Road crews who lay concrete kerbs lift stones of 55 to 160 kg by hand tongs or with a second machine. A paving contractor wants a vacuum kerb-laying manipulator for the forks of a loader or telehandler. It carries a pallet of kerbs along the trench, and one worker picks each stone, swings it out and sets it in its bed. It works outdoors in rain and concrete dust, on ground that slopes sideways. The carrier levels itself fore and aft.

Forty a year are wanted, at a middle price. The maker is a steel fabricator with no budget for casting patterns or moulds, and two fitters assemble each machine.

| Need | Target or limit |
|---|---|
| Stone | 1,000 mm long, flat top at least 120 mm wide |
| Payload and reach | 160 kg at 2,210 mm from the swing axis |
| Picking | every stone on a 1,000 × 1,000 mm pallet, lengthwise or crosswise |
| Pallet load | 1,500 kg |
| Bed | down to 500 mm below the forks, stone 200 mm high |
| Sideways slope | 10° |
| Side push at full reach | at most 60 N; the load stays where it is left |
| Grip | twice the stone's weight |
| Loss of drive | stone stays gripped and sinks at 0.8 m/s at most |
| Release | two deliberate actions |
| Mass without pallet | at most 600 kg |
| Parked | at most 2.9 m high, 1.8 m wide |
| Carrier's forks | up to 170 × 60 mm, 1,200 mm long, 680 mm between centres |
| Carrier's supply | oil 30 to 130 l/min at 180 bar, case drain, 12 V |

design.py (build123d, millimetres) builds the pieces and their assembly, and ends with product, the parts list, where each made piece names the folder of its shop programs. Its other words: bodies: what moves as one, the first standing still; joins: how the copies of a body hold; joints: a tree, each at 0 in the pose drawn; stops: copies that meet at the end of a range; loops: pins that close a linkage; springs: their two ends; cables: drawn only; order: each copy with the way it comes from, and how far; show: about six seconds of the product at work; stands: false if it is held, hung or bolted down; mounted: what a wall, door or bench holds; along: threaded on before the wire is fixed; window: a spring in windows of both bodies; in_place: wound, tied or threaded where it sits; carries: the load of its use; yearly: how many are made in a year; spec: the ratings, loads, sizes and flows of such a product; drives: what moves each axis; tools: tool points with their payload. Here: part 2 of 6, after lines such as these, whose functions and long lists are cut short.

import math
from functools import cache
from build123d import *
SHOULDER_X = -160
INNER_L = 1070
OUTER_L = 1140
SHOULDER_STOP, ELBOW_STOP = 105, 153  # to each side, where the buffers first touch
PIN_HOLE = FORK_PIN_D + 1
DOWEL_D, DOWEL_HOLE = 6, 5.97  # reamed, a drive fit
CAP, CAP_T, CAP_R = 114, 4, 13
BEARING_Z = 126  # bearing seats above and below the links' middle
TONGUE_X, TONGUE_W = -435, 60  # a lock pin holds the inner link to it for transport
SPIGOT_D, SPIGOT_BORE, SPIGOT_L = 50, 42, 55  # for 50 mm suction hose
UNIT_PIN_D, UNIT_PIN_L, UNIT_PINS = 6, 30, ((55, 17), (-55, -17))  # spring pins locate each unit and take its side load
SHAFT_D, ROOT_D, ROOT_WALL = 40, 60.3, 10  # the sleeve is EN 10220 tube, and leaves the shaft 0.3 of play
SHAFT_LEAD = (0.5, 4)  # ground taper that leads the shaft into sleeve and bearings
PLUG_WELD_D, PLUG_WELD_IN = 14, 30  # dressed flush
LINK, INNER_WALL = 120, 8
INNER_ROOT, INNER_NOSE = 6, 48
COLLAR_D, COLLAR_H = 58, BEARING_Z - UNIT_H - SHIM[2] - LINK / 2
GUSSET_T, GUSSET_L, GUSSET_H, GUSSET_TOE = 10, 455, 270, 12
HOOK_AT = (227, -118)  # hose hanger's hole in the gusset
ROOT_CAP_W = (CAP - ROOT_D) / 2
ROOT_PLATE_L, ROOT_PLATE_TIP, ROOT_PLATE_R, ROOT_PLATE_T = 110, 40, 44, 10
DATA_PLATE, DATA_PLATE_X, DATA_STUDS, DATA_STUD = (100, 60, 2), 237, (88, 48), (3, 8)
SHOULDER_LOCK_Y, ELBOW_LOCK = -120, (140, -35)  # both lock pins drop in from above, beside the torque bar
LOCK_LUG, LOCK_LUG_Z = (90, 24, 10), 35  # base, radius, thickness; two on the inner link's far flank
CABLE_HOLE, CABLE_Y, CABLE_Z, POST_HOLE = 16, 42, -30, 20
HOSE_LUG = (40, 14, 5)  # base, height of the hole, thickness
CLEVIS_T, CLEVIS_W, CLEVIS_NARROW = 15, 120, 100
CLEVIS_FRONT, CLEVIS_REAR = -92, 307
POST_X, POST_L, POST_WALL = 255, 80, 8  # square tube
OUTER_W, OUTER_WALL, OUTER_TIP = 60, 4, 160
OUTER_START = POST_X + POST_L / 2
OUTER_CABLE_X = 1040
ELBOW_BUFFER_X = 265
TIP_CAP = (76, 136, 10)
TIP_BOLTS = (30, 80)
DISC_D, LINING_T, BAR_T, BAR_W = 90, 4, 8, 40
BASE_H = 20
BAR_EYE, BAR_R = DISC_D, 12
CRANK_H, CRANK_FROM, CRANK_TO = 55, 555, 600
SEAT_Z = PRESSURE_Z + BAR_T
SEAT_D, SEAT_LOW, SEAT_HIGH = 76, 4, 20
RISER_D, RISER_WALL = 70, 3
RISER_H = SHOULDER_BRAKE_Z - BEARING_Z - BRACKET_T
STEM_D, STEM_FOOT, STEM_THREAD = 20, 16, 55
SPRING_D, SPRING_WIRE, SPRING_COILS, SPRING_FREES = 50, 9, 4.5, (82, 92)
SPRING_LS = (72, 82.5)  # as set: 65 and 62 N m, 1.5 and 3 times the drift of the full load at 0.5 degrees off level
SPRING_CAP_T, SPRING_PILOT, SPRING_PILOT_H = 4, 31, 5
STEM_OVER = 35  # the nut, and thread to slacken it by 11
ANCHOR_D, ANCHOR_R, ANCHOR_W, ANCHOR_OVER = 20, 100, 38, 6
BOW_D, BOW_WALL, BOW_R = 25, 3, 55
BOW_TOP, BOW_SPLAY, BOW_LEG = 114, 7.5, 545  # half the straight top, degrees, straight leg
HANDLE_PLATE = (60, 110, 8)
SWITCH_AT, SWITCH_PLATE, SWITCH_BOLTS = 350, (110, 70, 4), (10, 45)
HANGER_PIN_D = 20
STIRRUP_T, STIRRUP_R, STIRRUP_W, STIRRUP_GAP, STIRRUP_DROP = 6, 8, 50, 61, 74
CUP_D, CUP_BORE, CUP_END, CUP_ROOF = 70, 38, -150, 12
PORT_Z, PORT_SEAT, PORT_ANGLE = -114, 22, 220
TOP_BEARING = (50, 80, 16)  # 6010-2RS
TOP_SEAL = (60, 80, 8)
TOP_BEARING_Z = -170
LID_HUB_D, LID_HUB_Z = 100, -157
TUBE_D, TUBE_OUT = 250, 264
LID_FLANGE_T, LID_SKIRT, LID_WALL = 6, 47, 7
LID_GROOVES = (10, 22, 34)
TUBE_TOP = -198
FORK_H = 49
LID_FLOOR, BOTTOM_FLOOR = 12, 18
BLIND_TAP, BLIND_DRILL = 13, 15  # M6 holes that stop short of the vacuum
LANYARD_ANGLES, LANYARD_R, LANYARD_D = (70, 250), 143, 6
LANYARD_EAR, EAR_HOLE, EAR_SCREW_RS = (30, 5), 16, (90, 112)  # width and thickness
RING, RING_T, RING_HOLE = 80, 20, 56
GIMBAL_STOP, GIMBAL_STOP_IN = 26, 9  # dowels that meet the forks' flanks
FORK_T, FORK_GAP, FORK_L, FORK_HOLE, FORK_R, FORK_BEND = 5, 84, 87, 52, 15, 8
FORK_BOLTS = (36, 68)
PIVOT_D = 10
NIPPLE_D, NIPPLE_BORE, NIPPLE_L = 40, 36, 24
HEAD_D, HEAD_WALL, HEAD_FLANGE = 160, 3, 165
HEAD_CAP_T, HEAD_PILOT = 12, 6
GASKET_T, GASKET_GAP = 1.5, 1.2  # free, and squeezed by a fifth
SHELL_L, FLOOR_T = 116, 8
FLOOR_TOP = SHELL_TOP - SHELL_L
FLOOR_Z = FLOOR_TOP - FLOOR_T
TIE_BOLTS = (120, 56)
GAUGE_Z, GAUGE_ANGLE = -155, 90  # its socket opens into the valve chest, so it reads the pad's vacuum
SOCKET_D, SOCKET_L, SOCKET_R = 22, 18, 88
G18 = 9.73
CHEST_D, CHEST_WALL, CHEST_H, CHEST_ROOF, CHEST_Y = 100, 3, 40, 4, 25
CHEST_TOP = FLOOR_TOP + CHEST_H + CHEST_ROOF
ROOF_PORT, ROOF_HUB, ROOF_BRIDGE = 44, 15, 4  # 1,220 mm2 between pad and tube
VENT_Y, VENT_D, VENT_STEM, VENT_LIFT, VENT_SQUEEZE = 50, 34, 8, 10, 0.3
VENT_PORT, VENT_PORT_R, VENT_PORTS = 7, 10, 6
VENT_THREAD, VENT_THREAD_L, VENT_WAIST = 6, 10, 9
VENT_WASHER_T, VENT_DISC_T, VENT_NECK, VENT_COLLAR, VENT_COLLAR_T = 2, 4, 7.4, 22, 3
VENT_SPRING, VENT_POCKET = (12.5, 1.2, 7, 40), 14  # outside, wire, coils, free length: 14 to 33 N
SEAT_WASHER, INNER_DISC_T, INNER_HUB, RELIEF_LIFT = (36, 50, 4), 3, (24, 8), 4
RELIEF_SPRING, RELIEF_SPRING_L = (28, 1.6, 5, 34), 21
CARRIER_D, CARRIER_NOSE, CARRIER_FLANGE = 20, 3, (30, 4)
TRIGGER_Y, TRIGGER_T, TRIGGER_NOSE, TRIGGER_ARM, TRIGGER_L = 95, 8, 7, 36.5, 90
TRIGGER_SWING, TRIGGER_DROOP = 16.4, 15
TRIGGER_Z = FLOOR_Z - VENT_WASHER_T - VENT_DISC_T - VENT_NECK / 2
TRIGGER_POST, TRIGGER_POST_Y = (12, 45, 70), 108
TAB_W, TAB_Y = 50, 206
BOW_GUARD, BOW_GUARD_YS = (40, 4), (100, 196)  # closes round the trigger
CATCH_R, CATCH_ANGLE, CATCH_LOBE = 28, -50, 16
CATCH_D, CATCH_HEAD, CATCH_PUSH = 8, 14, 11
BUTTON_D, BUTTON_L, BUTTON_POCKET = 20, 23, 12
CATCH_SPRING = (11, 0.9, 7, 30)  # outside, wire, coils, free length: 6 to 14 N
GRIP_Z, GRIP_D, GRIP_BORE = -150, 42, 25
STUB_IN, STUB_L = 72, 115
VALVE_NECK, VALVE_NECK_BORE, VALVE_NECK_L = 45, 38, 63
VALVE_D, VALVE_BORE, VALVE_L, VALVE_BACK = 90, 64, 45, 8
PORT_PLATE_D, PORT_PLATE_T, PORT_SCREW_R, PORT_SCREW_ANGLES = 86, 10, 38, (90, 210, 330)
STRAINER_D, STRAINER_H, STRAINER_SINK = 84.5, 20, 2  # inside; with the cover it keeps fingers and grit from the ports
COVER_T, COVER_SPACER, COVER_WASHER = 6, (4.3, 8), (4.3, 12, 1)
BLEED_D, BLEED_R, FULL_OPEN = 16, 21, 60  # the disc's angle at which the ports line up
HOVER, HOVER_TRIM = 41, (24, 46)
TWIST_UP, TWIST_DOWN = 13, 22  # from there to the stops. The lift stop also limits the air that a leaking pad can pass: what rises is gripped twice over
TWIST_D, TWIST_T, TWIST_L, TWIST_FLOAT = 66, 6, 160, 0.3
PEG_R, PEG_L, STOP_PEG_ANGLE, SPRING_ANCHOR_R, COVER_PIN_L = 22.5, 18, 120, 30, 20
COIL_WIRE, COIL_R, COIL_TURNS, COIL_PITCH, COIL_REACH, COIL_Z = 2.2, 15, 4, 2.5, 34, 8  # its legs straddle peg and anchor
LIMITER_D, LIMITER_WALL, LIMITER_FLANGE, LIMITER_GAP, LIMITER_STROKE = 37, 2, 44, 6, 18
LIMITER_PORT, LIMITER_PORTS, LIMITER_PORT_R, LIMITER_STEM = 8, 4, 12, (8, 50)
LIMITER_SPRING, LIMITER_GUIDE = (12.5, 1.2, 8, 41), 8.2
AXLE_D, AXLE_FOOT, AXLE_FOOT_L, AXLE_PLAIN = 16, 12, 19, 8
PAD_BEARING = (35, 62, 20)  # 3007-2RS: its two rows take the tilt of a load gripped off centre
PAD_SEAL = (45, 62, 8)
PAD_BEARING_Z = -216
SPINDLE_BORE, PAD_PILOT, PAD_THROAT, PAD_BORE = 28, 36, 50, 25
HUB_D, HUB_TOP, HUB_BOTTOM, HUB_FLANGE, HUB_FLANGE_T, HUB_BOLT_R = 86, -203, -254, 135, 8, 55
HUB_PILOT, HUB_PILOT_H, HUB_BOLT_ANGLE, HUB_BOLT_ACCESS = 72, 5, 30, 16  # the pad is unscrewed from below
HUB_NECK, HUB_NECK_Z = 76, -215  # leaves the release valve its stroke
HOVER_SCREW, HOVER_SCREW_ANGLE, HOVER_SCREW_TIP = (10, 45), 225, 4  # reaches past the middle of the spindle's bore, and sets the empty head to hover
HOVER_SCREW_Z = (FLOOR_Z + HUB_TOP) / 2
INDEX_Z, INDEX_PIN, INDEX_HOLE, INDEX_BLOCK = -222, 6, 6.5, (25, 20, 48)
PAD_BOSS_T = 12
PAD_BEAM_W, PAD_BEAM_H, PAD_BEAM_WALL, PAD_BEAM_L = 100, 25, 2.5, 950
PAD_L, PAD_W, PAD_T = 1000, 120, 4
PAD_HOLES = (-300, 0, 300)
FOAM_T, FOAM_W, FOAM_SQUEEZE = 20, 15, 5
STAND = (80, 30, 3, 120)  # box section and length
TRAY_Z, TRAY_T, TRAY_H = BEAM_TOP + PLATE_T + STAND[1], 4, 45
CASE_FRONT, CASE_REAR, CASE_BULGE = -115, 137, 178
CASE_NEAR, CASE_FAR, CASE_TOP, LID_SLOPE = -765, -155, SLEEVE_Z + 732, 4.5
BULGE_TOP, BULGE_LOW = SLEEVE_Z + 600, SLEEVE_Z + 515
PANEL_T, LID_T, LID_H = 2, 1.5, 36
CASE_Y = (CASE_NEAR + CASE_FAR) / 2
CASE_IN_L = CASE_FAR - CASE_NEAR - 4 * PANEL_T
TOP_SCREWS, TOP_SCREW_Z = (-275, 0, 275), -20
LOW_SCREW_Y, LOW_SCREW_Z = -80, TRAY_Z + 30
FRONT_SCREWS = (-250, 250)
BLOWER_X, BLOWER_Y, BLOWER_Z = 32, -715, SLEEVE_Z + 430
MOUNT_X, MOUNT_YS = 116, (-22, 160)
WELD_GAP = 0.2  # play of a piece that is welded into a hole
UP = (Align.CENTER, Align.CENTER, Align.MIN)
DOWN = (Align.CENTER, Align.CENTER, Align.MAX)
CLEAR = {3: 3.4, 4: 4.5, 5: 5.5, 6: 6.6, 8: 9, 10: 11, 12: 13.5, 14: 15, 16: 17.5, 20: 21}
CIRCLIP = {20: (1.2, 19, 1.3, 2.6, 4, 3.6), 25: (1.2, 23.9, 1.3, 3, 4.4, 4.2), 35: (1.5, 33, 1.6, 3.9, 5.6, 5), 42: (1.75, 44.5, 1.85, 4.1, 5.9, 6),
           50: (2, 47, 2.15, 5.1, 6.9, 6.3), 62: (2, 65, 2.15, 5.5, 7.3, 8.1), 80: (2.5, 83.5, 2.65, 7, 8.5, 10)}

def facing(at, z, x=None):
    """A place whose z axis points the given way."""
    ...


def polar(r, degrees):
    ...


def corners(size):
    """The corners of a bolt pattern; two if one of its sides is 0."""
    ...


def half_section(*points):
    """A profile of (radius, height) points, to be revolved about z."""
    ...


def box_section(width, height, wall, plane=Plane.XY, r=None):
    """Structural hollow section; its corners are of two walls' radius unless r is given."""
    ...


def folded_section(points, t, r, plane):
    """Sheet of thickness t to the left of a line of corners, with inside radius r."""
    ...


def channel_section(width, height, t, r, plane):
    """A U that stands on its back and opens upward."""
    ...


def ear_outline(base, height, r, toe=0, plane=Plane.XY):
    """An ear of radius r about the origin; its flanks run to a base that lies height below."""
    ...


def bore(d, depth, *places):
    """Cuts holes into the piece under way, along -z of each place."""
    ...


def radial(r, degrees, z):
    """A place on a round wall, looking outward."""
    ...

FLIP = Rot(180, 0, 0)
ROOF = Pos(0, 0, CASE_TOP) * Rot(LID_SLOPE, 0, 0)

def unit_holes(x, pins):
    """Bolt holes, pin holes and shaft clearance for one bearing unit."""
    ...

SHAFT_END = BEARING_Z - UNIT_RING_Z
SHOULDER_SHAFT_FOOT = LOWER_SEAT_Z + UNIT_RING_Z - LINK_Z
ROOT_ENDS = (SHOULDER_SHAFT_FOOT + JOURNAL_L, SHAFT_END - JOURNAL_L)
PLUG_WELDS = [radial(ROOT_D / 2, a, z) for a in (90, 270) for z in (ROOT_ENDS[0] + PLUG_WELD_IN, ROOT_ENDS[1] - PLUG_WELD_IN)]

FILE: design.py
# parked, the inner link's lugs lie under the tongue and the outer link is folded against its buffer
SHOULDER_LOCK = Pos(math.sqrt((TONGUE_X - SHOULDER_X) ** 2 - SHOULDER_LOCK_Y ** 2), SHOULDER_LOCK_Y, 0)
LOCK_HOLE = Pos(INNER_L, 0, LINK / 2) * Rot(0, 0, -ELBOW_STOP) * Pos(*ELBOW_LOCK, 0)
DATA_SEAT = facing((DATA_PLATE_X, LINK / 2, 0), (0, 1, 0), (-1, 0, 0))
DATA_HOLES = [DATA_SEAT * Pos(u, v, 0) for u, v in corners(DATA_STUDS)]


def make_inner_tube():
    with BuildPart() as tube:
        extrude(box_section(LINK, LINK, INNER_WALL, Plane.YZ.offset(INNER_ROOT)), INNER_L + INNER_NOSE - INNER_ROOT)
        bore(ROOT_D + WELD_GAP, LINK, (0, 0, LINK / 2))
        bore(SHAFT_D + WELD_GAP, LINK, (INNER_L, 0, LINK / 2))
        bore(PIN_HOLE, LINK, LOCK_HOLE)
        bore(DATA_STUD[0], INNER_WALL, *DATA_HOLES)
    return tube.part


@cache
def make_lock_lug():
    base, r, t = LOCK_LUG
    with BuildPart() as lug:
        extrude(ear_outline(base, -SHOULDER_LOCK_Y - LINK / 2, r, toe=8), t, dir=(0, 0, 1))
        Hole(PIN_HOLE / 2)
    return lug.part


def make_data_plate():
    with BuildPart() as plate:
        with BuildSketch():
            RectangleRounded(*DATA_PLATE[:2], 4)
            with GridLocations(*DATA_STUDS, 2, 2):
                Circle(CLEAR[3] / 2, mode=Mode.SUBTRACT)
        extrude(amount=DATA_PLATE[2])
    return plate.part


def make_root_plate():
    """One above and one under the tube: it rings the sleeve, so that the weld there runs all round."""
    with BuildPart() as plate:
        extrude(ear_outline(ROOT_PLATE_TIP, ROOT_PLATE_L, ROOT_PLATE_R), ROOT_PLATE_T, dir=(0, 0, 1))
        Hole((ROOT_D + WELD_GAP) / 2)
    return plate.part


def make_shoulder_shaft():
    r, (taper, length) = SHAFT_D / 2, SHAFT_LEAD  # precision bar, h7
    with BuildPart() as shaft:
        revolve(half_section((0, SHOULDER_SHAFT_FOOT), (r - taper, SHOULDER_SHAFT_FOOT), (r, SHOULDER_SHAFT_FOOT + length), (r, SHAFT_END - length), (r - taper, SHAFT_END), (0, SHAFT_END)), Axis.Z)
    return shaft.part


def make_shaft_sleeve():
    """Slid over the shaft and plug-welded before the link is welded to it. It carries the jib's twist down to the lower bearing."""
    low, top = ROOT_ENDS
    with BuildPart() as sleeve:
        with BuildSketch(Plane.XY.offset(low)):
            Circle(ROOT_D / 2)
            Circle(ROOT_D / 2 - ROOT_WALL, mode=Mode.SUBTRACT)
        extrude(amount=top - low)
        bore(PLUG_WELD_D, ROOT_D / 2, *PLUG_WELDS)
    return sleeve.part


def make_elbow_shaft():
    with BuildPart() as shaft:
        Cylinder(SHAFT_D / 2, 2 * SHAFT_END)  # precision bar, h7
        chamfer(shaft.edges().filter_by(GeomType.CIRCLE), 1.5)
    return shaft.part


@cache
def make_shaft_collar():
    """Spaces a bearing from the link; its hollow clears the weld."""
    inside = SHAFT_D / 2 + 0.15
    with BuildPart() as collar:
        revolve(half_section((inside + 6, 0), (COLLAR_D / 2, 0), (COLLAR_D / 2, COLLAR_H - 4), (COLLAR_D / 2 - 4, COLLAR_H), (inside, COLLAR_H), (inside, 6)), Axis.Z)
    return collar.part


def make_gusset():
    notch = ROOT_PLATE_L - ROOT_D / 2
    with BuildPart() as gusset:
        with BuildSketch():
            Polygon((0, -GUSSET_H), (GUSSET_TOE, -GUSSET_H), (GUSSET_L, -GUSSET_TOE / 2), (GUSSET_L, 0),
                    (notch + 8, 0), (notch, -ROOT_PLATE_T), (8, -ROOT_PLATE_T), (0, -ROOT_PLATE_T - 8), align=None)  # both corners clear the root plate's welds
            with Locations(HOOK_AT):
                Circle(5, mode=Mode.SUBTRACT)
        extrude(amount=GUSSET_T)
    return gusset.part


def make_nose_cap():
    with BuildPart() as cap:
        with BuildSketch():
            RectangleRounded(CAP, CAP, 9)
            with Locations((CABLE_Y, CABLE_Z)):
                Circle(CABLE_HOLE / 2, mode=Mode.SUBTRACT)
        extrude(amount=CAP_T)
    return cap.part


def make_root_cap():
    """One on each side of the shaft: the cable enters by one, the other drains."""
    with BuildPart() as cap:
        with BuildSketch():
            with Locations(((CAP - ROOT_CAP_W) / 2, 0)):
                RectangleRounded(ROOT_CAP_W, CAP, 9)
            with Locations((CABLE_Y, 0)):
                Circle(CABLE_HOLE / 2, mode=Mode.SUBTRACT)
        extrude(amount=CAP_T)
    return cap.part


@cache
def make_hose_lug():
    with BuildPart() as lug:
        extrude(ear_outline(HOSE_LUG[0], HOSE_LUG[1], 10, toe=2), HOSE_LUG[2], dir=(0, 0, 1))
        bore(8, HOSE_LUG[2], (0, 0, HOSE_LUG[2]))
    return lug.part


def make_clevis_plate():
    side = [(CLEVIS_FRONT, CLEVIS_W / 2), (-CLEVIS_FRONT, CLEVIS_W / 2), (CLEVIS_REAR, CLEVIS_NARROW / 2)]
    with BuildPart() as plate:
        with BuildSketch() as flat:
            Polygon(*[(x, -y) for x, y in side], *side[::-1], align=None)
            fillet(flat.vertices(), 10)
        extrude(amount=CLEVIS_T)
        extrude(unit_holes(0, UNIT_PINS), CLEVIS_T, mode=Mode.SUBTRACT)
        bore(PIN_HOLE, CLEVIS_T, *[(ELBOW_LOCK[0], s * ELBOW_LOCK[1], CLEVIS_T) for s in (-1, 1)])
    return plate.part


POST_ENTRY, POST_EXIT = [facing((s * POST_L / 2, 0, CABLE_Z), (s, 0, 0)) for s in (-1, 1)]


def make_clevis_post():
    """The jib cable goes through it, clear of the fold on either side."""
    with BuildPart() as post:
        extrude(box_section(POST_L, POST_L, POST_WALL), BEARING_Z, both=True)
        bore(8, POST_L, facing((ELBOW_BUFFER_X - POST_X, POST_L / 2, 0), (0, 1, 0)))  # M8 for the buffers
        bore(16, POST_WALL, POST_ENTRY)  # M16 x 1.5 for the gland
        bore(POST_HOLE, POST_WALL, POST_EXIT)
    return post.part


def make_outer_tube():
    with BuildPart() as tube:
        extrude(box_section(OUTER_W, LINK, OUTER_WALL, Plane.YZ.offset(OUTER_START)), OUTER_L + OUTER_TIP - OUTER_START)
        bore(HANGER_PIN_D, OUTER_W, facing((OUTER_L, OUTER_W / 2, 0), (0, 1, 0)))
        bore(CABLE_HOLE, OUTER_WALL, facing((OUTER_CABLE_X, -OUTER_W / 2, 0), (0, -1, 0)))
    return tube.part


def make_tip_cap():
    with BuildPart() as cap:
        with BuildSketch():
            RectangleRounded(*TIP_CAP[:2], 10)
            with GridLocations(*TIP_BOLTS, 2, 2):
                Circle(4, mode=Mode.SUBTRACT)  # M8
        extrude(amount=TIP_CAP[2])
    return cap.part


def make_handle_plate():
    with BuildPart() as plate:
        with BuildSketch():
            RectangleRounded(*HANDLE_PLATE[:2], 8)
            with GridLocations(*TIP_BOLTS, 2, 2):
                Circle(CLEAR[8] / 2, mode=Mode.SUBTRACT)
        extrude(amount=HANDLE_PLATE[2])
    return plate.part


def on_leg(side, down):
    """A place on the centre line of a handle's straight leg, with y up the leg."""
    return Pos(side * BOW_TOP, -BOW_R, 0) * Rot(0, 0, side * BOW_SPLAY) * Pos(side * BOW_R, -down, 0)


def make_handle_bow():
    """Both guide handles, bent from one tube."""
    with BuildPart() as bow:
        with BuildLine() as path:
            Line(on_leg(-1, BOW_LEG).position, on_leg(-1, 0).position)
            RadiusArc(on_leg(-1, 0).position, (-BOW_TOP, 0), BOW_R)
            Line((-BOW_TOP, 0), (BOW_TOP, 0))
            RadiusArc((BOW_TOP, 0), on_leg(1, 0).position, BOW_R)
            Line(on_leg(1, 0).position, on_leg(1, BOW_LEG).position)
        with BuildSketch(Plane(on_leg(-1, BOW_LEG) * Rot(-90, 0, 0))):
            Circle(BOW_D / 2)
            Circle(BOW_D / 2 - BOW_WALL, mode=Mode.SUBTRACT)
        sweep(path=path.wire())
    return bow.part


def make_switch_plate():
    with BuildPart() as plate:
        with BuildSketch():
            RectangleRounded(*SWITCH_PLATE[:2], 6)
            with Locations((SWITCH_BOLTS[0], 0)):
                with GridLocations(SWITCH_BOLTS[1], 0, 2, 1):
                    Circle(CLEAR[5] / 2, mode=Mode.SUBTRACT)
        extrude(amount=SWITCH_PLATE[2])
    return plate.part


# ================================================================ brakes
def make_brake_base():
    with BuildPart() as base:
        Cylinder(DISC_D / 2, BASE_H, align=UP)
        chamfer(base.edges().filter_by(GeomType.CIRCLE), 1)
        Hole(STEM_FOOT / 2)  # M16
    return base.part


def make_brake_riser():
    with BuildPart() as riser:
        Cylinder(RISER_D / 2, RISER_H, align=UP)
        Hole(RISER_D / 2 - RISER_WALL)
    return riser.part


STEM_TOPS = [SEAT_Z + seat + length + SPRING_CAP_T + STEM_OVER - BASE_H for seat, length in zip((SEAT_LOW, SEAT_HIGH), SPRING_LS)]


def brake_stem(top):
    """Solid stud: M16 into the base, M20 at the top. The shoulder is at z = 0."""
    r, foot = STEM_D / 2, STEM_FOOT / 2
    with BuildPart() as stem:
        revolve(half_section((0, -BASE_H), (foot - 1.5, -BASE_H), (foot, 1.5 - BASE_H), (foot, -4), (foot - 1.5, -4), (foot - 1.5, 0), (r, 0), (r, top - 2), (r - 2, top), (0, top)), Axis.Z)
    return stem.part


def make_shoulder_stem():
    return brake_stem(STEM_TOPS[0])


def make_elbow_stem():
    return brake_stem(STEM_TOPS[1])


def spring_seat(d, height):
    r, inside, pilot = d / 2, STEM_D / 2 + 0.25, SPRING_PILOT / 2
    with BuildPart() as seat:
        revolve(half_section((inside, 0), (r, 0), (r, height - 1), (r - 1, height), (pilot, height), (pilot, height + SPRING_PILOT_H - 1), (pilot - 1, height + SPRING_PILOT_H), (inside, height + SPRING_PILOT_H)), Axis.Z)
    return seat.part


def make_shoulder_spring_seat():
    return spring_seat(SEAT_D, SEAT_LOW)


def make_elbow_spring_seat():
    return spring_seat(SEAT_D, SEAT_HIGH)


def make_spring_cap():
    return spring_seat(SPRING_D + 2, SPRING_CAP_T)


def coil_spring(d, wire, length):
    with BuildPart() as spring:
        Cylinder(d / 2, length, align=UP)
        Hole(d / 2 - wire)
    return spring.part


def make_shoulder_spring():
    return coil_spring(SPRING_D, SPRING_WIRE, SPRING_LS[0])


def make_elbow_spring():
    return coil_spring(SPRING_D, SPRING_WIRE, SPRING_LS[1])


def anchor_pin(length):
    with BuildPart() as pin:
        Cylinder(ANCHOR_D / 2, length, align=UP)
    return pin.part


def make_shoulder_anchor():
    return anchor_pin(RISER_H + SEAT_Z + ANCHOR_OVER)


def make_elbow_anchor():
    return anchor_pin(SEAT_Z + ANCHOR_OVER)


def make_pressure_plate():
    """Its arm slides on the anchor pin and keeps it from turning."""
    with BuildPart() as plate:
        with BuildSketch():
            Circle(DISC_D / 2)
            SlotCenterPoint((ANCHOR_R / 2, 0), (ANCHOR_R, 0), ANCHOR_W)
            Circle(STEM_D / 2 + 0.2, mode=Mode.SUBTRACT)
            with Locations((ANCHOR_R, 0)):
                Circle(ANCHOR_D / 2 + 0.5, mode=Mode.SUBTRACT)
        extrude(amount=BAR_T)
    return plate.part


def make_torque_bar():
    """Its eyes lie between the linings of both brakes, so it swings with the inner link."""
    end = BAR_EYE / 2
    with BuildPart() as bar:
        extrude(folded_section([(-end - 1, CRANK_H), (CRANK_FROM, CRANK_H), (CRANK_TO, 0), (INNER_L + end + 1, 0)], BAR_T, BAR_R, Plane.XZ), BAR_EYE, both=True)
        with BuildSketch():
            Rectangle(INNER_L, BAR_W, align=(Align.MIN, Align.CENTER))
            with Locations((0, 0), (INNER_L, 0)):
                Circle(end)
            Circle(STEM_D / 2 + 0.2, mode=Mode.SUBTRACT)
            with Locations((INNER_L, 0)):
                SlotOverall(STEM_D + 4, STEM_D + 0.4, mode=Mode.SUBTRACT)
        extrude(amount=CRANK_H + 2 * BAR_T, mode=Mode.INTERSECT)
    return bar.part


# ================================================================ hanger, tube lids and gimbal
def fork(gap, t, r, drop, length, ear, hole):
    """A U whose ears hold a pin on the x axis; its back lies drop below."""
    with BuildPart() as part:
        extrude(channel_section(gap + 2 * t, drop + ear + 1, t, r, Plane.XZ.shift_origin((0, 0, -drop))), length, both=True)
        extrude(ear_outline(length, drop + 1, ear, toe=t + r + 3, plane=Plane.YZ), gap, both=True, mode=Mode.INTERSECT)
        bore(hole, gap + 2 * t, facing((gap / 2 + t, 0, 0), (1, 0, 0)))
    return part.part


@cache
def make_stirrup():
    """One half; the two are welded on the spindle's head."""
    with BuildPart() as half:
        add(fork(STIRRUP_GAP, STIRRUP_T, STIRRUP_R, STIRRUP_DROP, STIRRUP_W, STIRRUP_W / 2 - 2, HANGER_PIN_D + 0.1))
        split(bisect_by=Plane.YZ.offset(1))
    return half.part


@cache
def make_gimbal_fork():
    with BuildPart() as part:
        add(fork(FORK_GAP, FORK_T, FORK_BEND, FORK_H, FORK_L, FORK_R, PIVOT_D + 0.3))
        bore(FORK_HOLE, FORK_T, (0, 0, FORK_T - FORK_H))
        bore(CLEAR[6], FORK_T, *[(x, y, FORK_T - FORK_H) for x, y in corners(FORK_BOLTS)])
    return part.part


RING_STOPS = [radial(RING / 2, a, 0) * Pos(0, s * GIMBAL_STOP, 0) for a in (180, 90) for s in (-1, 1)]


def make_gimbal_ring():
    with BuildPart() as ring:
        with BuildSketch():
            RectangleRounded(RING, RING, 10)
            Circle(RING_HOLE / 2, mode=Mode.SUBTRACT)
        extrude(amount=RING_T / 2, both=True)
        bore(8, RING / 2, *[radial(RING / 2, a, 0) for a in range(0, 360, 90)])  # M8
        bore(DOWEL_HOLE, GIMBAL_STOP_IN + 1, *RING_STOPS)
    return ring.part


def journal(bearing, seal, z):
    """Profile of a hanging spindle from its seal land down: bearing seat, circlip groove and end."""
    r, land, low = bearing[0] / 2, seal[0] / 2, z - bearing[2]
    _, floor, width, *_ = CIRCLIP[bearing[0]]
    return [(land, z + 2), (land - 1, z), (r, z), (r, low), (floor / 2, low), (floor / 2, low - width), (r, low - width), (r, low - 7), (r - 1, low - 8)]


def seat(bearing, seal, z, top, bottom):
    """Profile of the bore round such a spindle, from the bottom up: circlip groove, bearing seat, shoulder and seal seat."""
    r, low, shoulder = bearing[1] / 2, z - bearing[2], bearing[1] / 2 - 3.5
    _, floor, width, *_ = CIRCLIP[bearing[1]]
    return [(r + 1, bottom), (r, bottom + 1), (r, low - width), (floor / 2, low - width), (floor / 2, low), (r, low), (r, z), (shoulder, z),
            (shoulder, top - seal[2] - 0.5), (r, top - seal[2] - 0.5), (r, top - 0.5), (r + 0.5, top)]


def make_swivel_spindle():
    """The suction hose enters its side; the tube's lid turns on its lower end."""
    end, top = journal(TOP_BEARING, TOP_SEAL, TOP_BEARING_Z), -STIRRUP_DROP
    with BuildPart() as spindle:
        revolve(half_section((0, top), (CUP_D / 2 - 1, top), (CUP_D / 2, top - 1), (CUP_D / 2, CUP_END), (TOP_SEAL[0] / 2, CUP_END), *end,
                             (CUP_BORE / 2, end[-1][1]), (CUP_BORE / 2, top - CUP_ROOF), (0, top - CUP_ROOF)), Axis.Z)
        bore(SPIGOT_D + 0.3, CUP_D / 2 - PORT_SEAT, radial(CUP_D / 2, 0, PORT_Z))
        bore(CUP_BORE - 2, CUP_D / 2, radial(CUP_D / 2, 0, PORT_Z))
    return spindle.part


def skirt(z, way):
    """Profile of a lid's rim from the flange at z: three grooves take the tube's wire."""
    r = TUBE_D / 2
    grooves = [p for g in LID_GROOVES for p in ((r, g), (r - 2, g), (r - 2, g + 5), (r, g + 5))]
    rim = [(TUBE_OUT / 2 - 1, -LID_FLANGE_T), (TUBE_OUT / 2, 1 - LID_FLANGE_T), (TUBE_OUT / 2, 0), (r, 0), *grooves, (r, LID_SKIRT - 4), (r - 2, LID_SKIRT), (r - LID_WALL, LID_SKIRT)]
    return [(x, z + way * h) for x, h in rim]


EAR_SCREWS = [polar(r, a) for a in LANYARD_ANGLES for r in EAR_SCREW_RS]
TOP_LID_THREADS = [Pos(x, y, TUBE_TOP + LID_FLANGE_T) for x, y in EAR_SCREWS]  # they open into the tube, so their screws go in with sealant


def make_top_lid():
    floor = TUBE_TOP + LID_FLANGE_T - LID_FLOOR
    with BuildPart() as lid:
        revolve(half_section((LID_HUB_D / 2 - 2, LID_HUB_Z), (LID_HUB_D / 2, LID_HUB_Z - 2), (LID_HUB_D / 2, TUBE_TOP + LID_FLANGE_T), *skirt(TUBE_TOP, -1),
                             (TUBE_D / 2 - LID_WALL, floor), *seat(TOP_BEARING, TOP_SEAL, TOP_BEARING_Z, LID_HUB_Z, floor)), Axis.Z)
        bore(6, LID_FLOOR, *TOP_LID_THREADS)  # M6
    return lid.part


@cache
def make_lanyard_ear():
    """Two on each lid; the origin is on the tube's axis."""
    width, t = LANYARD_EAR
    with BuildPart() as ear:
        with BuildSketch():
            SlotCenterPoint(((EAR_SCREW_RS[0] + LANYARD_R) / 2, 0), (LANYARD_R, 0), width)
            with Locations((LANYARD_R, 0)):
                Circle(EAR_HOLE / 2, mode=Mode.SUBTRACT)
            with Locations(*[(r, 0) for r in EAR_SCREW_RS]):
                Circle(CLEAR[6] / 2, mode=Mode.SUBTRACT)
        extrude(amount=t)
    return ear.part


def nipple(z, way):
    """Profile of a hose nipple from its bore to its root at z."""
    r, tip = NIPPLE_D / 2, z + way * NIPPLE_L
    return [(NIPPLE_BORE / 2, tip), (r - 1, tip), (r, tip - way * 2), (r, z)]


def blind_m6(*places):
    bore(6, BLIND_TAP, *places)
    bore(5, BLIND_DRILL, *places)


BOTTOM_LID_THREADS = [Pos(x, y, 0) * FLIP for x, y in corners(FORK_BOLTS) + EAR_SCREWS]


def make_bottom_lid():
    """Its underside is at z = 0."""
    with BuildPart() as lid:
        revolve(half_section(*nipple(0, -1), *skirt(LID_FLANGE_T, 1), (TUBE_D / 2 - LID_WALL, BOTTOM_FLOOR), (NIPPLE_BORE / 2, BOTTOM_FLOOR)), Axis.Z)
        blind_m6(*BOTTOM_LID_THREADS)
    return lid.part


# ================================================================ control head
HEAD_CAP_THREADS = [Pos(x, y, 0) for x, y in corners(FORK_BOLTS[::-1])] + [Pos(x, y, -HEAD_CAP_T - HEAD_PILOT) * FLIP for x, y in corners(TIE_BOLTS)]


def make_head_cap():
    """Its top face is at z = 0."""
    r, pilot, low = HEAD_FLANGE / 2, HEAD_D / 2 - HEAD_WALL - 0.4, -HEAD_CAP_T - HEAD_PILOT
    with BuildPart() as cap:
        revolve(half_section(*nipple(0, 1), (r - 2, 0), (r, -2), (r, -HEAD_CAP_T), (pilot, -HEAD_CAP_T), (pilot, low + 1), (pilot - 1, low), (NIPPLE_BORE / 2, low)), Axis.Z)
        blind_m6(*HEAD_CAP_THREADS)
    return cap.part


def make_head_gasket():
    with BuildPart() as gasket:
        with BuildSketch():
            Circle(HEAD_FLANGE / 2)
            Circle(HEAD_D / 2 - HEAD_WALL - 0.3, mode=Mode.SUBTRACT)
        extrude(amount=GASKET_T)
    return gasket.part


SHELL_PORTS = [(VALVE_NECK, 180, GRIP_Z), (GRIP_BORE, 0, GRIP_Z), (SOCKET_D, GAUGE_ANGLE, GAUGE_Z)]


def make_head_shell():
    with BuildPart() as shell:
        with BuildSketch(Plane.XY.offset(FLOOR_TOP)):
            Circle(HEAD_D / 2)
            Circle(HEAD_D / 2 - HEAD_WALL, mode=Mode.SUBTRACT)
        extrude(amount=SHELL_L)
        for d, angle, z in SHELL_PORTS:
            bore(d, 10, radial(HEAD_D / 2, angle, z))
    return shell.part


VENT_PORT_PLACES = [polar(VENT_PORT_R, 360 * k / VENT_PORTS) for k in range(VENT_PORTS)]
VENT_GUIDE = VENT_STEM + 0.1


def make_head_floor():
    with BuildPart() as floor:
        with BuildSketch():
            Circle(HEAD_FLANGE / 2 + 1.5)
            RectangleRounded(TAB_W, TAB_Y, 8, align=(Align.CENTER, Align.MIN))  # carries the trigger and covers it
            Circle(PAD_PILOT / 2 + 0.15, mode=Mode.SUBTRACT)
            with GridLocations(*TIE_BOLTS, 2, 2):
                Circle(CLEAR[6] / 2, mode=Mode.SUBTRACT)
            with Locations((0, VENT_Y)):
                Circle(VENT_GUIDE / 2, mode=Mode.SUBTRACT)
                with Locations(*VENT_PORT_PLACES):
                    Circle(VENT_PORT / 2, mode=Mode.SUBTRACT)
        extrude(amount=FLOOR_T)
    return floor.part


CHEST_PORT = radial(CHEST_D / 2, GAUGE_ANGLE, GAUGE_Z - FLOOR_TOP)


def make_valve_chest():
    """The pad's chamber. The gauge's socket passes its wall, bedded in sealant."""
    with BuildPart() as chest:
        Cylinder(CHEST_D / 2, CHEST_H, align=UP)
        Hole(CHEST_D / 2 - CHEST_WALL)
        bore(SOCKET_D, 3 * CHEST_WALL, CHEST_PORT)
    return chest.part


def make_chest_roof():
    """The partition toward the lift tube; a bridge across its port guides the release spindle."""
    with BuildPart() as roof:
        with BuildSketch():
            Circle(CHEST_D / 2)
            with Locations((0, VENT_Y - CHEST_Y)):
                Circle(ROOF_PORT / 2, mode=Mode.SUBTRACT)
                Rectangle(ROOF_PORT, ROOF_BRIDGE)
                Circle(ROOF_HUB / 2)
                Circle(VENT_GUIDE / 2, mode=Mode.SUBTRACT)
        extrude(amount=CHEST_ROOF)
    return roof.part


DISC_Z = CHEST_TOP + VENT_LIFT + SEAT_WASHER[2]  # the inner disc's underside; its carrier's heights count from there
CARRIER_TOP = INNER_DISC_T + RELIEF_SPRING_L + CARRIER_FLANGE[1]
CARRIER_POCKET = CARRIER_TOP - VENT_THREAD_L
VENT_SHOULDER = DISC_Z + CARRIER_POCKET - FLOOR_Z + VENT_WASHER_T
VENT_SPRING_L = DISC_Z + CARRIER_POCKET - CHEST_TOP


def make_release_spindle():
    """Its M6 ends take the outer disc and the inner disc's carrier; the lower shoulder is at z = 0."""
    r, stud, root = VENT_STEM / 2, VENT_THREAD / 2, VENT_THREAD / 2 - 0.7
    end = [(r, 0), (root, 0), (root, 2), (stud, 2), (stud, VENT_THREAD_L - 0.7), (root, VENT_THREAD_L), (0, VENT_THREAD_L)]
    with BuildPart() as spindle:
        revolve(half_section(*[(x, -z) for x, z in end[::-1]], *[(x, VENT_SHOULDER + z) for x, z in end]), Axis.Z)
    return spindle.part


OUTER_DISC_H = VENT_DISC_T + VENT_NECK + VENT_COLLAR_T


def make_outer_disc():
    """Lets air into the pad; its face is at z = 0, and the trigger works in its waist."""
    collar, waist, low = VENT_COLLAR / 2, VENT_WAIST / 2, -VENT_DISC_T - VENT_NECK
    with BuildPart() as disc:
        revolve(half_section((0, 0), (VENT_D / 2, 0), (VENT_D / 2, -VENT_DISC_T / 2), (collar, -VENT_DISC_T / 2), (collar, -VENT_DISC_T), (waist, -VENT_DISC_T),
                             (waist, low), (collar, low), (collar, -OUTER_DISC_H), (0, -OUTER_DISC_H)), Axis.Z)
        Hole(VENT_THREAD / 2)
    return disc.part


def make_disc_carrier():
    """The inner disc slides on it between a circlip and a shoulder; the return spring stands in its pocket."""
    r, step, flange, pocket = CARRIER_D / 2 - 0.05, INNER_HUB[0] / 2, CARRIER_FLANGE[0] / 2, VENT_POCKET / 2
    shoulder, under = INNER_HUB[1] + RELIEF_LIFT, CARRIER_TOP - CARRIER_FLANGE[1]
    _, floor, width, *_ = CIRCLIP[CARRIER_D]
    with BuildPart() as carrier:
        revolve(half_section((pocket, -CARRIER_NOSE), (r - 0.4, -CARRIER_NOSE), (r, 0.4 - CARRIER_NOSE), (r, -width), (floor / 2, -width), (floor / 2, 0), (r, 0), (r, shoulder),
                             (step, shoulder), (step, under), (flange, under), (flange, CARRIER_TOP), (0, CARRIER_TOP), (0, CARRIER_POCKET), (pocket, CARRIER_POCKET)), Axis.Z)
        Hole(VENT_THREAD / 2)
    return carrier.part


def make_inner_disc():
    """Shuts the tube off from the pad, once the tube holds little more than the head's weight."""
    with BuildPart() as disc:
        Cylinder(SEAT_WASHER[1] / 2, INNER_DISC_T, align=UP)
        Cylinder(INNER_HUB[0] / 2, INNER_HUB[1], align=UP)
        Hole(CARRIER_D / 2)
    return disc.part


def make_seat_washer():
    return make_ring(*SEAT_WASHER)


def make_valve_washer():
    return make_ring(VENT_POCKET, VENT_D, VENT_WASHER_T)


def make_relief_spring():
    return coil_spring(*RELIEF_SPRING[:2], RELIEF_SPRING_L)


def make_release_spring():
    return coil_spring(*VENT_SPRING[:2], VENT_SPRING_L)


def make_trigger():
    """Its pivot is the origin; lifting the tail pulls the spindle down. The catch's head fills the round end of its keyhole."""
    with BuildPart() as trigger:
        with BuildSketch():
            Circle(9)
            with Locations((-TRIGGER_ARM, 0)):
                Circle(TRIGGER_NOSE / 2)
            Polygon((-TRIGGER_ARM, -2.2), (-TRIGGER_ARM + 6, -2.2), (0, -8), (0, 6), (-TRIGGER_ARM + 14, 2.2), (-TRIGGER_ARM, 2.2), align=None)
            with Locations(Rot(0, 0, -TRIGGER_DROOP)):
                SlotCenterPoint((TRIGGER_L / 2, 0), (TRIGGER_L, 0), 12)
            with Locations(Rot(0, 0, CATCH_ANGLE - TRIGGER_SWING / 3)):
                SlotCenterPoint((CATCH_R / 2, 0), (CATCH_R, 0), 16)
                with Locations((CATCH_R, 0)):
                    Circle(CATCH_LOBE)
            with Locations(polar(CATCH_R, CATCH_ANGLE)):
                Circle(CATCH_HEAD / 2 + 0.2, mode=Mode.SUBTRACT)
            SlotArc(CenterArc((0, 0), CATCH_R, CATCH_ANGLE, -TRIGGER_SWING - 1, mode=Mode.PRIVATE), CATCH_D + 0.6, mode=Mode.SUBTRACT)
            Circle(PIVOT_D / 2 + 0.15, mode=Mode.SUBTRACT)
        extrude(amount=TRIGGER_T)
    return trigger.part


TRIGGER_TAP = facing((TRIGGER_POST[0] / 2, TRIGGER_Y - TRIGGER_POST_Y, TRIGGER_Z - FLOOR_Z), (1, 0, 0), (0, 1, 0))
CATCH_GUIDE = TRIGGER_TAP * Pos(*polar(CATCH_R, CATCH_ANGLE), 0)
CATCH_SPRING_L = CATCH_PUSH + BUTTON_POCKET
CATCH_SHOULDER = TRIGGER_POST[0] + CATCH_SPRING_L


def make_trigger_post():
    with BuildPart() as post:
        Box(*TRIGGER_POST, align=DOWN)
        bore(8, TRIGGER_POST[0], TRIGGER_TAP)  # M8
        bore(CATCH_D + 0.1, TRIGGER_POST[0], CATCH_GUIDE)
    return post.part


def make_trigger_guard():
    """From the floor's tab, round the trigger's tail, to the foot of the post."""
    (width, t), (near, far), low = BOW_GUARD, BOW_GUARD_YS, -TRIGGER_POST[2]
    with BuildPart() as guard:
        extrude(folded_section([(far, 0), (far, low), (near, low)], t, 2 * t, Plane.YZ), width / 2, both=True)
    return guard.part


def make_catch_pin():
    """Its head rests on the post at z = 0; pressed, it leaves the trigger."""
    r, head, stud, root, low = CATCH_D / 2, CATCH_HEAD / 2, VENT_THREAD / 2, VENT_THREAD / 2 - 0.7, -TRIGGER_T - 1
    end = [(r, 0), (root, 0), (root, 2), (stud, 2), (stud, VENT_THREAD_L - 0.7), (root, VENT_THREAD_L), (0, VENT_THREAD_L)]
    with BuildPart() as pin:
        revolve(half_section((0, low), (head - 0.5, low), (head, low + 0.5), (head, -0.5), (head - 0.5, 0), (r, 0), *[(x, CATCH_SHOULDER + z) for x, z in end]), Axis.Z)
    return pin.part


def make_catch_button():
    """Its skirt, at z = 0, covers the spring and meets the post at the end of the push."""
    r, pocket = BUTTON_D / 2, CATCH_SPRING[0] / 2 + 0.5
    with BuildPart() as button:
        revolve(half_section((pocket, 0), (r, 0), (r, BUTTON_L - 2), (r - 2, BUTTON_L), (0, BUTTON_L), (0, BUTTON_POCKET), (pocket, BUTTON_POCKET)), Axis.Z)
        Hole(VENT_THREAD / 2)
    return button.part


def make_catch_spring():
    return coil_spring(*CATCH_SPRING[:2], CATCH_SPRING_L)


def make_gauge_socket():
    with BuildPart() as socket:
        Cylinder((SOCKET_D - WELD_GAP) / 2, SOCKET_L, align=DOWN)
        Hole(G18 / 2)  # G1/8
    return socket.part


def make_grip_stub():
    with BuildPart() as stub:
        Cylinder(GRIP_BORE / 2, STUB_L, align=UP)
    return stub.part


PORT_SCREWS = [polar(PORT_SCREW_R, a) for a in PORT_SCREW_ANGLES]
PLATE_SEAT = VALVE_NECK_L + VALVE_L

def make_valve_body():
    """The neck's end, at z = 0, is welded into the head; the mouth's recess centres port plate and strainer."""
    r, neck, recess, top = VALVE_D / 2, (VALVE_NECK - WELD_GAP) / 2, PORT_PLATE_D / 2 + 0.1, PLATE_SEAT + PORT_PLATE_T + STRAINER_SINK
    with BuildPart() as body:
        revolve(half_section((VALVE_NECK_BORE / 2, 0), (neck, 0), (neck, VALVE_NECK_L), (r - 5, VALVE_NECK_L), (r, VALVE_NECK_L + 5), (r, top), (recess + 0.5, top), (recess, top - 0.5),
                             (recess, PLATE_SEAT), (VALVE_BORE / 2, PLATE_SEAT), (VALVE_BORE / 2, VALVE_NECK_L + VALVE_BACK), (VALVE_NECK_BORE / 2, VALVE_NECK_L + VALVE_BACK)), Axis.Z)
        bore(4, 10, *[(x, y, PLATE_SEAT) for x, y in PORT_SCREWS])  # M4
        bore(3.3, 14, *[(x, y, PLATE_SEAT) for x, y in PORT_SCREWS])
    return body.part


BLEED_PORTS = [polar(BLEED_R, a) for a in (0, 120, 240)]
TWIST_PEGS = [polar(PEG_R, a) for a in (0, STOP_PEG_ANGLE)]  # the spring's and the stops'
PEG_TOUCH = 2 * math.degrees(math.asin(DOWEL_D / 2 / PEG_R))
COVER_PINS = [polar(SPRING_ANCHOR_R, 0), polar(PEG_R, STOP_PEG_ANGLE - TWIST_UP - PEG_TOUCH), polar(PEG_R, STOP_PEG_ANGLE + TWIST_DOWN + PEG_TOUCH)]
AXLE_HOLE = AXLE_FOOT + 0.1


def make_port_plate():
    """The sliding face is at z = 0."""
    with BuildPart() as plate:
        Cylinder(PORT_PLATE_D / 2, PORT_PLATE_T, align=DOWN)
        bore(AXLE_HOLE, PORT_PLATE_T, (0, 0))
        bore(BLEED_D, PORT_PLATE_T, *BLEED_PORTS)
        bore(CLEAR[4], PORT_PLATE_T, *PORT_SCREWS)
    return plate.part


def make_twist_disc():
    """The further its ports uncover the plate's, the faster the load sinks."""
    with BuildPart() as disc:
        with BuildSketch():
            Circle(TWIST_D / 2)
            Circle(AXLE_D / 2, mode=Mode.SUBTRACT)
            with Locations(Rot(0, 0, -FULL_OPEN)):
                with Locations(*BLEED_PORTS):
                    Circle(BLEED_D / 2, mode=Mode.SUBTRACT)
            with Locations(*TWIST_PEGS):
                Circle(DOWEL_HOLE / 2, mode=Mode.SUBTRACT)
        extrude(amount=TWIST_T)
    return disc.part


def make_valve_cover():
    """Three screws clamp it on their spacers; slackened, they let it turn in its slots."""
    least, most = HOVER_TRIM
    with BuildPart() as cover:
        with BuildSketch():
            Circle(VALVE_D / 2)
            Circle(GRIP_BORE / 2 + 0.3, mode=Mode.SUBTRACT)
            for angle in PORT_SCREW_ANGLES:
                SlotArc(CenterArc((0, 0), PORT_SCREW_R, angle - most, most - least, mode=Mode.PRIVATE), CLEAR[4], mode=Mode.SUBTRACT)
            with Locations(*COVER_PINS):
                Circle(DOWEL_HOLE / 2, mode=Mode.SUBTRACT)
        extrude(amount=COVER_T)
    return cover.part


def make_twist_sleeve():
    with BuildPart() as sleeve:
        Cylinder(GRIP_BORE / 2, TWIST_L - TWIST_T, align=UP)
        Hole(AXLE_D / 2)
    return sleeve.part


COIL_KNEE = (DOWEL_D + COIL_WIRE) / 2  # each leg turns outward on this radius, and lies so far beside the pins' line
COIL_TOP = COIL_Z + COIL_TURNS * COIL_PITCH
COIL_LEG = COIL_REACH - COIL_R - COIL_KNEE
COIL_TIPS = [Vector(COIL_REACH, -COIL_KNEE, COIL_Z), Vector(COIL_REACH, COIL_KNEE, COIL_TOP)]


def make_twist_spring():
    """Whichever way the grip is turned, its peg takes one leg along while the anchor holds the other, and the coil tightens."""
    with BuildPart() as spring:
        with BuildLine() as path:
            leg = Line(COIL_TIPS[0], COIL_TIPS[0] - (COIL_LEG, 0, 0))
            TangentArc(leg @ 1, (COIL_R, 0, COIL_Z), tangent=leg % 1)
            Helix(COIL_PITCH, COIL_TOP - COIL_Z, COIL_R, (0, 0, COIL_Z))
            knee = TangentArc((COIL_R, 0, COIL_TOP), COIL_TIPS[1] - (COIL_LEG, 0, 0), tangent=(0, 1, 0))
            Line(knee @ 1, COIL_TIPS[1])
        with BuildSketch(Plane(COIL_TIPS[0], z_dir=(-1, 0, 0))):
            Circle(COIL_WIRE / 2)
        sweep(path=path.wire())
    return spring.part


LIMITER_SKIRT = LIMITER_STROKE - LIMITER_GAP
LIMITER_FLOOR = VALVE_L + PORT_PLATE_T - VALVE_BACK - AXLE_FOOT_L - LIMITER_STROKE
LIMITER_SPRING_L = LIMITER_STEM[1] - LIMITER_FLOOR
LIMITER_FLOOR_PORTS = [Pos(*polar(LIMITER_PORT_R, 360 * (k + 0.5) / LIMITER_PORTS), 0) for k in range(LIMITER_PORTS)]
LIMITER_SIDE_PORTS = [radial(LIMITER_D / 2, 360 * k / LIMITER_PORTS, -LIMITER_FLOOR - LIMITER_SKIRT / 2) for k in range(LIMITER_PORTS)]


def make_limiter_cup():
    """The heavier the load, the deeper the air draws it into the valve's neck: first its rim shuts, then its side ports. Its top is at z = 0."""
    r, flange, rim = LIMITER_D / 2, LIMITER_FLANGE / 2, -LIMITER_FLOOR - LIMITER_SKIRT
    with BuildPart() as cup:
        revolve(half_section((0, 0), (flange - 2, 0), (flange, -2), (flange, -LIMITER_FLOOR), (r, -LIMITER_FLOOR), (r, rim + 0.5), (r - 0.5, rim),
                             (r - LIMITER_WALL, rim), (r - LIMITER_WALL, -LIMITER_FLOOR), (0, -LIMITER_FLOOR)), Axis.Z)
        Hole(LIMITER_GUIDE / 2)
        bore(LIMITER_PORT, LIMITER_FLOOR, *LIMITER_FLOOR_PORTS)
        bore(LIMITER_PORT, 2 * LIMITER_WALL, *LIMITER_SIDE_PORTS)
    return cup.part


def make_limiter_spring():
    return coil_spring(*LIMITER_SPRING[:2], LIMITER_SPRING_L)


AXLE_L = TWIST_L + TWIST_FLOAT  # the end washer seats on the axle and leaves the grip free
LIMITER = Pos(0, 0, -AXLE_FOOT_L)


def make_grip_axle():
    """Its foot passes through the port plate and is drawn tight by a thin nut."""
    r, foot = AXLE_D / 2 - 0.05, AXLE_FOOT / 2
    with BuildPart() as axle:
        revolve(half_section((0, -AXLE_FOOT_L), (foot - 1.2, -AXLE_FOOT_L), (foot, 1.2 - AXLE_FOOT_L), (foot, 0), (r, 0), (r, AXLE_L - 0.5), (r - 0.5, AXLE_L), (0, AXLE_L)), Axis.Z)
        bore(8, 17, (0, 0, AXLE_L))  # M8
        bore(6.8, 22, (0, 0, AXLE_L))
        blind_m6(LIMITER * FLIP)
    return axle.part


# ================================================================ pad swivel and pad
HOVER_PORT = radial(PAD_SEAL[0] / 2, HOVER_SCREW_ANGLE, HOVER_SCREW_Z)


def make_pad_spindle():
    """Its pilot is welded into the head's floor from above."""
    end, inside = journal(PAD_BEARING, PAD_SEAL, PAD_BEARING_Z), SPINDLE_BORE / 2
    with BuildPart() as spindle:
        revolve(half_section((inside, FLOOR_TOP), (PAD_PILOT / 2, FLOOR_TOP), (PAD_PILOT / 2, FLOOR_Z), (PAD_SEAL[0] / 2, FLOOR_Z), *end, (inside, end[-1][1])), Axis.Z)
        bore(HOVER_SCREW[0], PAD_SEAL[0] / 2, HOVER_PORT)  # M10
    return spindle.part


HUB_BOLTS = corners(polar(2 * HUB_BOLT_R, HUB_BOLT_ANGLE))
INDEX_HOLES = [radial(HUB_D / 2, a, INDEX_Z) for a in range(0, 360, 90)]


def make_pad_hub():
    r, flange, pilot, end = HUB_D / 2, HUB_BOTTOM + HUB_FLANGE_T, HUB_PILOT / 2, HUB_BOTTOM - HUB_PILOT_H
    with BuildPart() as hub:
        revolve(half_section((HUB_NECK / 2 - 1, HUB_TOP), (HUB_NECK / 2, HUB_TOP - 1), (HUB_NECK / 2, HUB_NECK_Z), (r - 1, HUB_NECK_Z), (r, HUB_NECK_Z - 1),
                             (r, flange), (HUB_FLANGE / 2 - 1, flange), (HUB_FLANGE / 2, flange - 1), (HUB_FLANGE / 2, HUB_BOTTOM),
                             (pilot, HUB_BOTTOM), (pilot, end + 1), (pilot - 1, end), *seat(PAD_BEARING, PAD_SEAL, PAD_BEARING_Z, HUB_TOP, end)), Axis.Z)
        bore(8, HUB_FLANGE_T, *[(x, y, flange) for x, y in HUB_BOLTS])  # M8
        bore(INDEX_HOLE, 7, *INDEX_HOLES)
    return hub.part


def make_index_block():
    with BuildPart() as block:
        Box(*INDEX_BLOCK, align=DOWN)
        bore(12, INDEX_BLOCK[1], facing((0, INDEX_BLOCK[1] / 2, INDEX_Z - FLOOR_Z), (0, 1, 0)))  # M12 x 1.5
    return block.part


def pad_flange(thickness, centre):
    with BuildPart() as flange:
        with BuildSketch():
            Circle(HUB_FLANGE / 2)
            Circle(centre / 2, mode=Mode.SUBTRACT)
            with Locations(*HUB_BOLTS):
                Circle(CLEAR[8] / 2, mode=Mode.SUBTRACT)
        extrude(amount=thickness)
    return flange.part


def make_pad_gasket():
    return pad_flange(GASKET_T, HUB_PILOT + 1)


def make_pad_boss():
    """Seal-welded to the beam inside its bore as well, so that no air passes by the bolts."""
    return pad_flange(PAD_BOSS_T, HUB_PILOT + 0.4)


def make_pad_beam():
    """Stiffens the pad and leads the air along it."""
    with BuildPart() as beam:
        extrude(box_section(PAD_BEAM_W, PAD_BEAM_H, PAD_BEAM_WALL, Plane.YZ), PAD_BEAM_L / 2, both=True)
        bore(PAD_THROAT, PAD_BEAM_WALL, (0, 0, PAD_BEAM_H / 2))
        bore(PAD_BORE, PAD_BEAM_WALL, *[(x, 0, PAD_BEAM_WALL - PAD_BEAM_H / 2) for x in PAD_HOLES])
        bore(CLEAR[8], PAD_BEAM_WALL, *[(x, y, PAD_BEAM_H / 2) for x, y in HUB_BOLTS])
        bore(HUB_BOLT_ACCESS, PAD_BEAM_WALL, *[(x, y, PAD_BEAM_WALL - PAD_BEAM_H / 2) for x, y in HUB_BOLTS])
    return beam.part


def make_pad_cap():
    with BuildPart() as cap:
        with BuildSketch():
            RectangleRounded(PAD_BEAM_W - 2, PAD_BEAM_H - 2, 4)
        extrude(amount=PAD_BEAM_WALL)
    return cap.part


def make_pad_plate():
    with BuildPart() as plate:
        with BuildSketch():
            RectangleRounded(PAD_L, PAD_W, 12)
            with Locations(*[(x, 0) for x in PAD_HOLES]):
                Circle(PAD_BORE / 2, mode=Mode.SUBTRACT)
            with Locations(*HUB_BOLTS):
                Circle(HUB_BOLT_ACCESS / 2, mode=Mode.SUBTRACT)
        extrude(amount=PAD_T)
    return plate.part


def make_pad_seal():
    """Encloses 0.087 m2: 3.2 kN at the 37 kPa that lift 160 kg, twice that load."""
    with BuildPart() as seal:
        with BuildSketch():
            RectangleRounded(PAD_L, PAD_W, 12)
            RectangleRounded(PAD_L - 2 * FOAM_W, PAD_W - 2 * FOAM_W, 6, mode=Mode.SUBTRACT)
        extrude(amount=FOAM_T)
    return seal.part


# ================================================================ vacuum unit; panels are drawn about the enclosure's middle in y
MOUNTS = [(BLOWER_X + x, BLOWER_Y + y) for x in (-MOUNT_X, MOUNT_X) for y in MOUNT_YS]
CASE_REAR_LINE = [(CASE_BULGE, TRAY_Z), (CASE_BULGE, BULGE_LOW), (CASE_REAR, BULGE_TOP), (CASE_REAR, CASE_TOP + LID_H)]
CLINCH_HOLE = 8.7
TOP_HOLES = [facing((CASE_BULGE, y, TOP_SCREW_Z), (1, 0, 0)) for y in TOP_SCREWS]
LOW_HOLE = facing((CASE_BULGE, LOW_SCREW_Y, LOW_SCREW_Z), (1, 0, 0))
FRONT_HOLES = [facing((CASE_FRONT, y, LOW_SCREW_Z), (-1, 0, 0)) for y in FRONT_SCREWS]
EAVES = Plane(ROOF * Pos(0, 0, -LID_T - 0.1))


def make_tray_stand():
    with BuildPart() as stand:
        extrude(box_section(*STAND[:3], Plane.YZ), STAND[3] / 2, both=True)
    return stand.part


def make_tray():
    front, rear, top = CASE_FRONT + PANEL_T, CASE_BULGE - PANEL_T, TRAY_Z + TRAY_H
    with BuildPart() as tray:
        extrude(folded_section([(front, top), (front, TRAY_Z), (rear, TRAY_Z), (rear, top)], TRAY_T, TRAY_T, Plane.XZ), CASE_IN_L / 2, both=True)
        bore(CLEAR[8], TRAY_T, *[(x, y - CASE_Y, TRAY_Z + TRAY_T) for x, y in MOUNTS])
        bore(CLINCH_HOLE, PANEL_T + TRAY_T, LOW_HOLE, *FRONT_HOLES)
    return tray.part
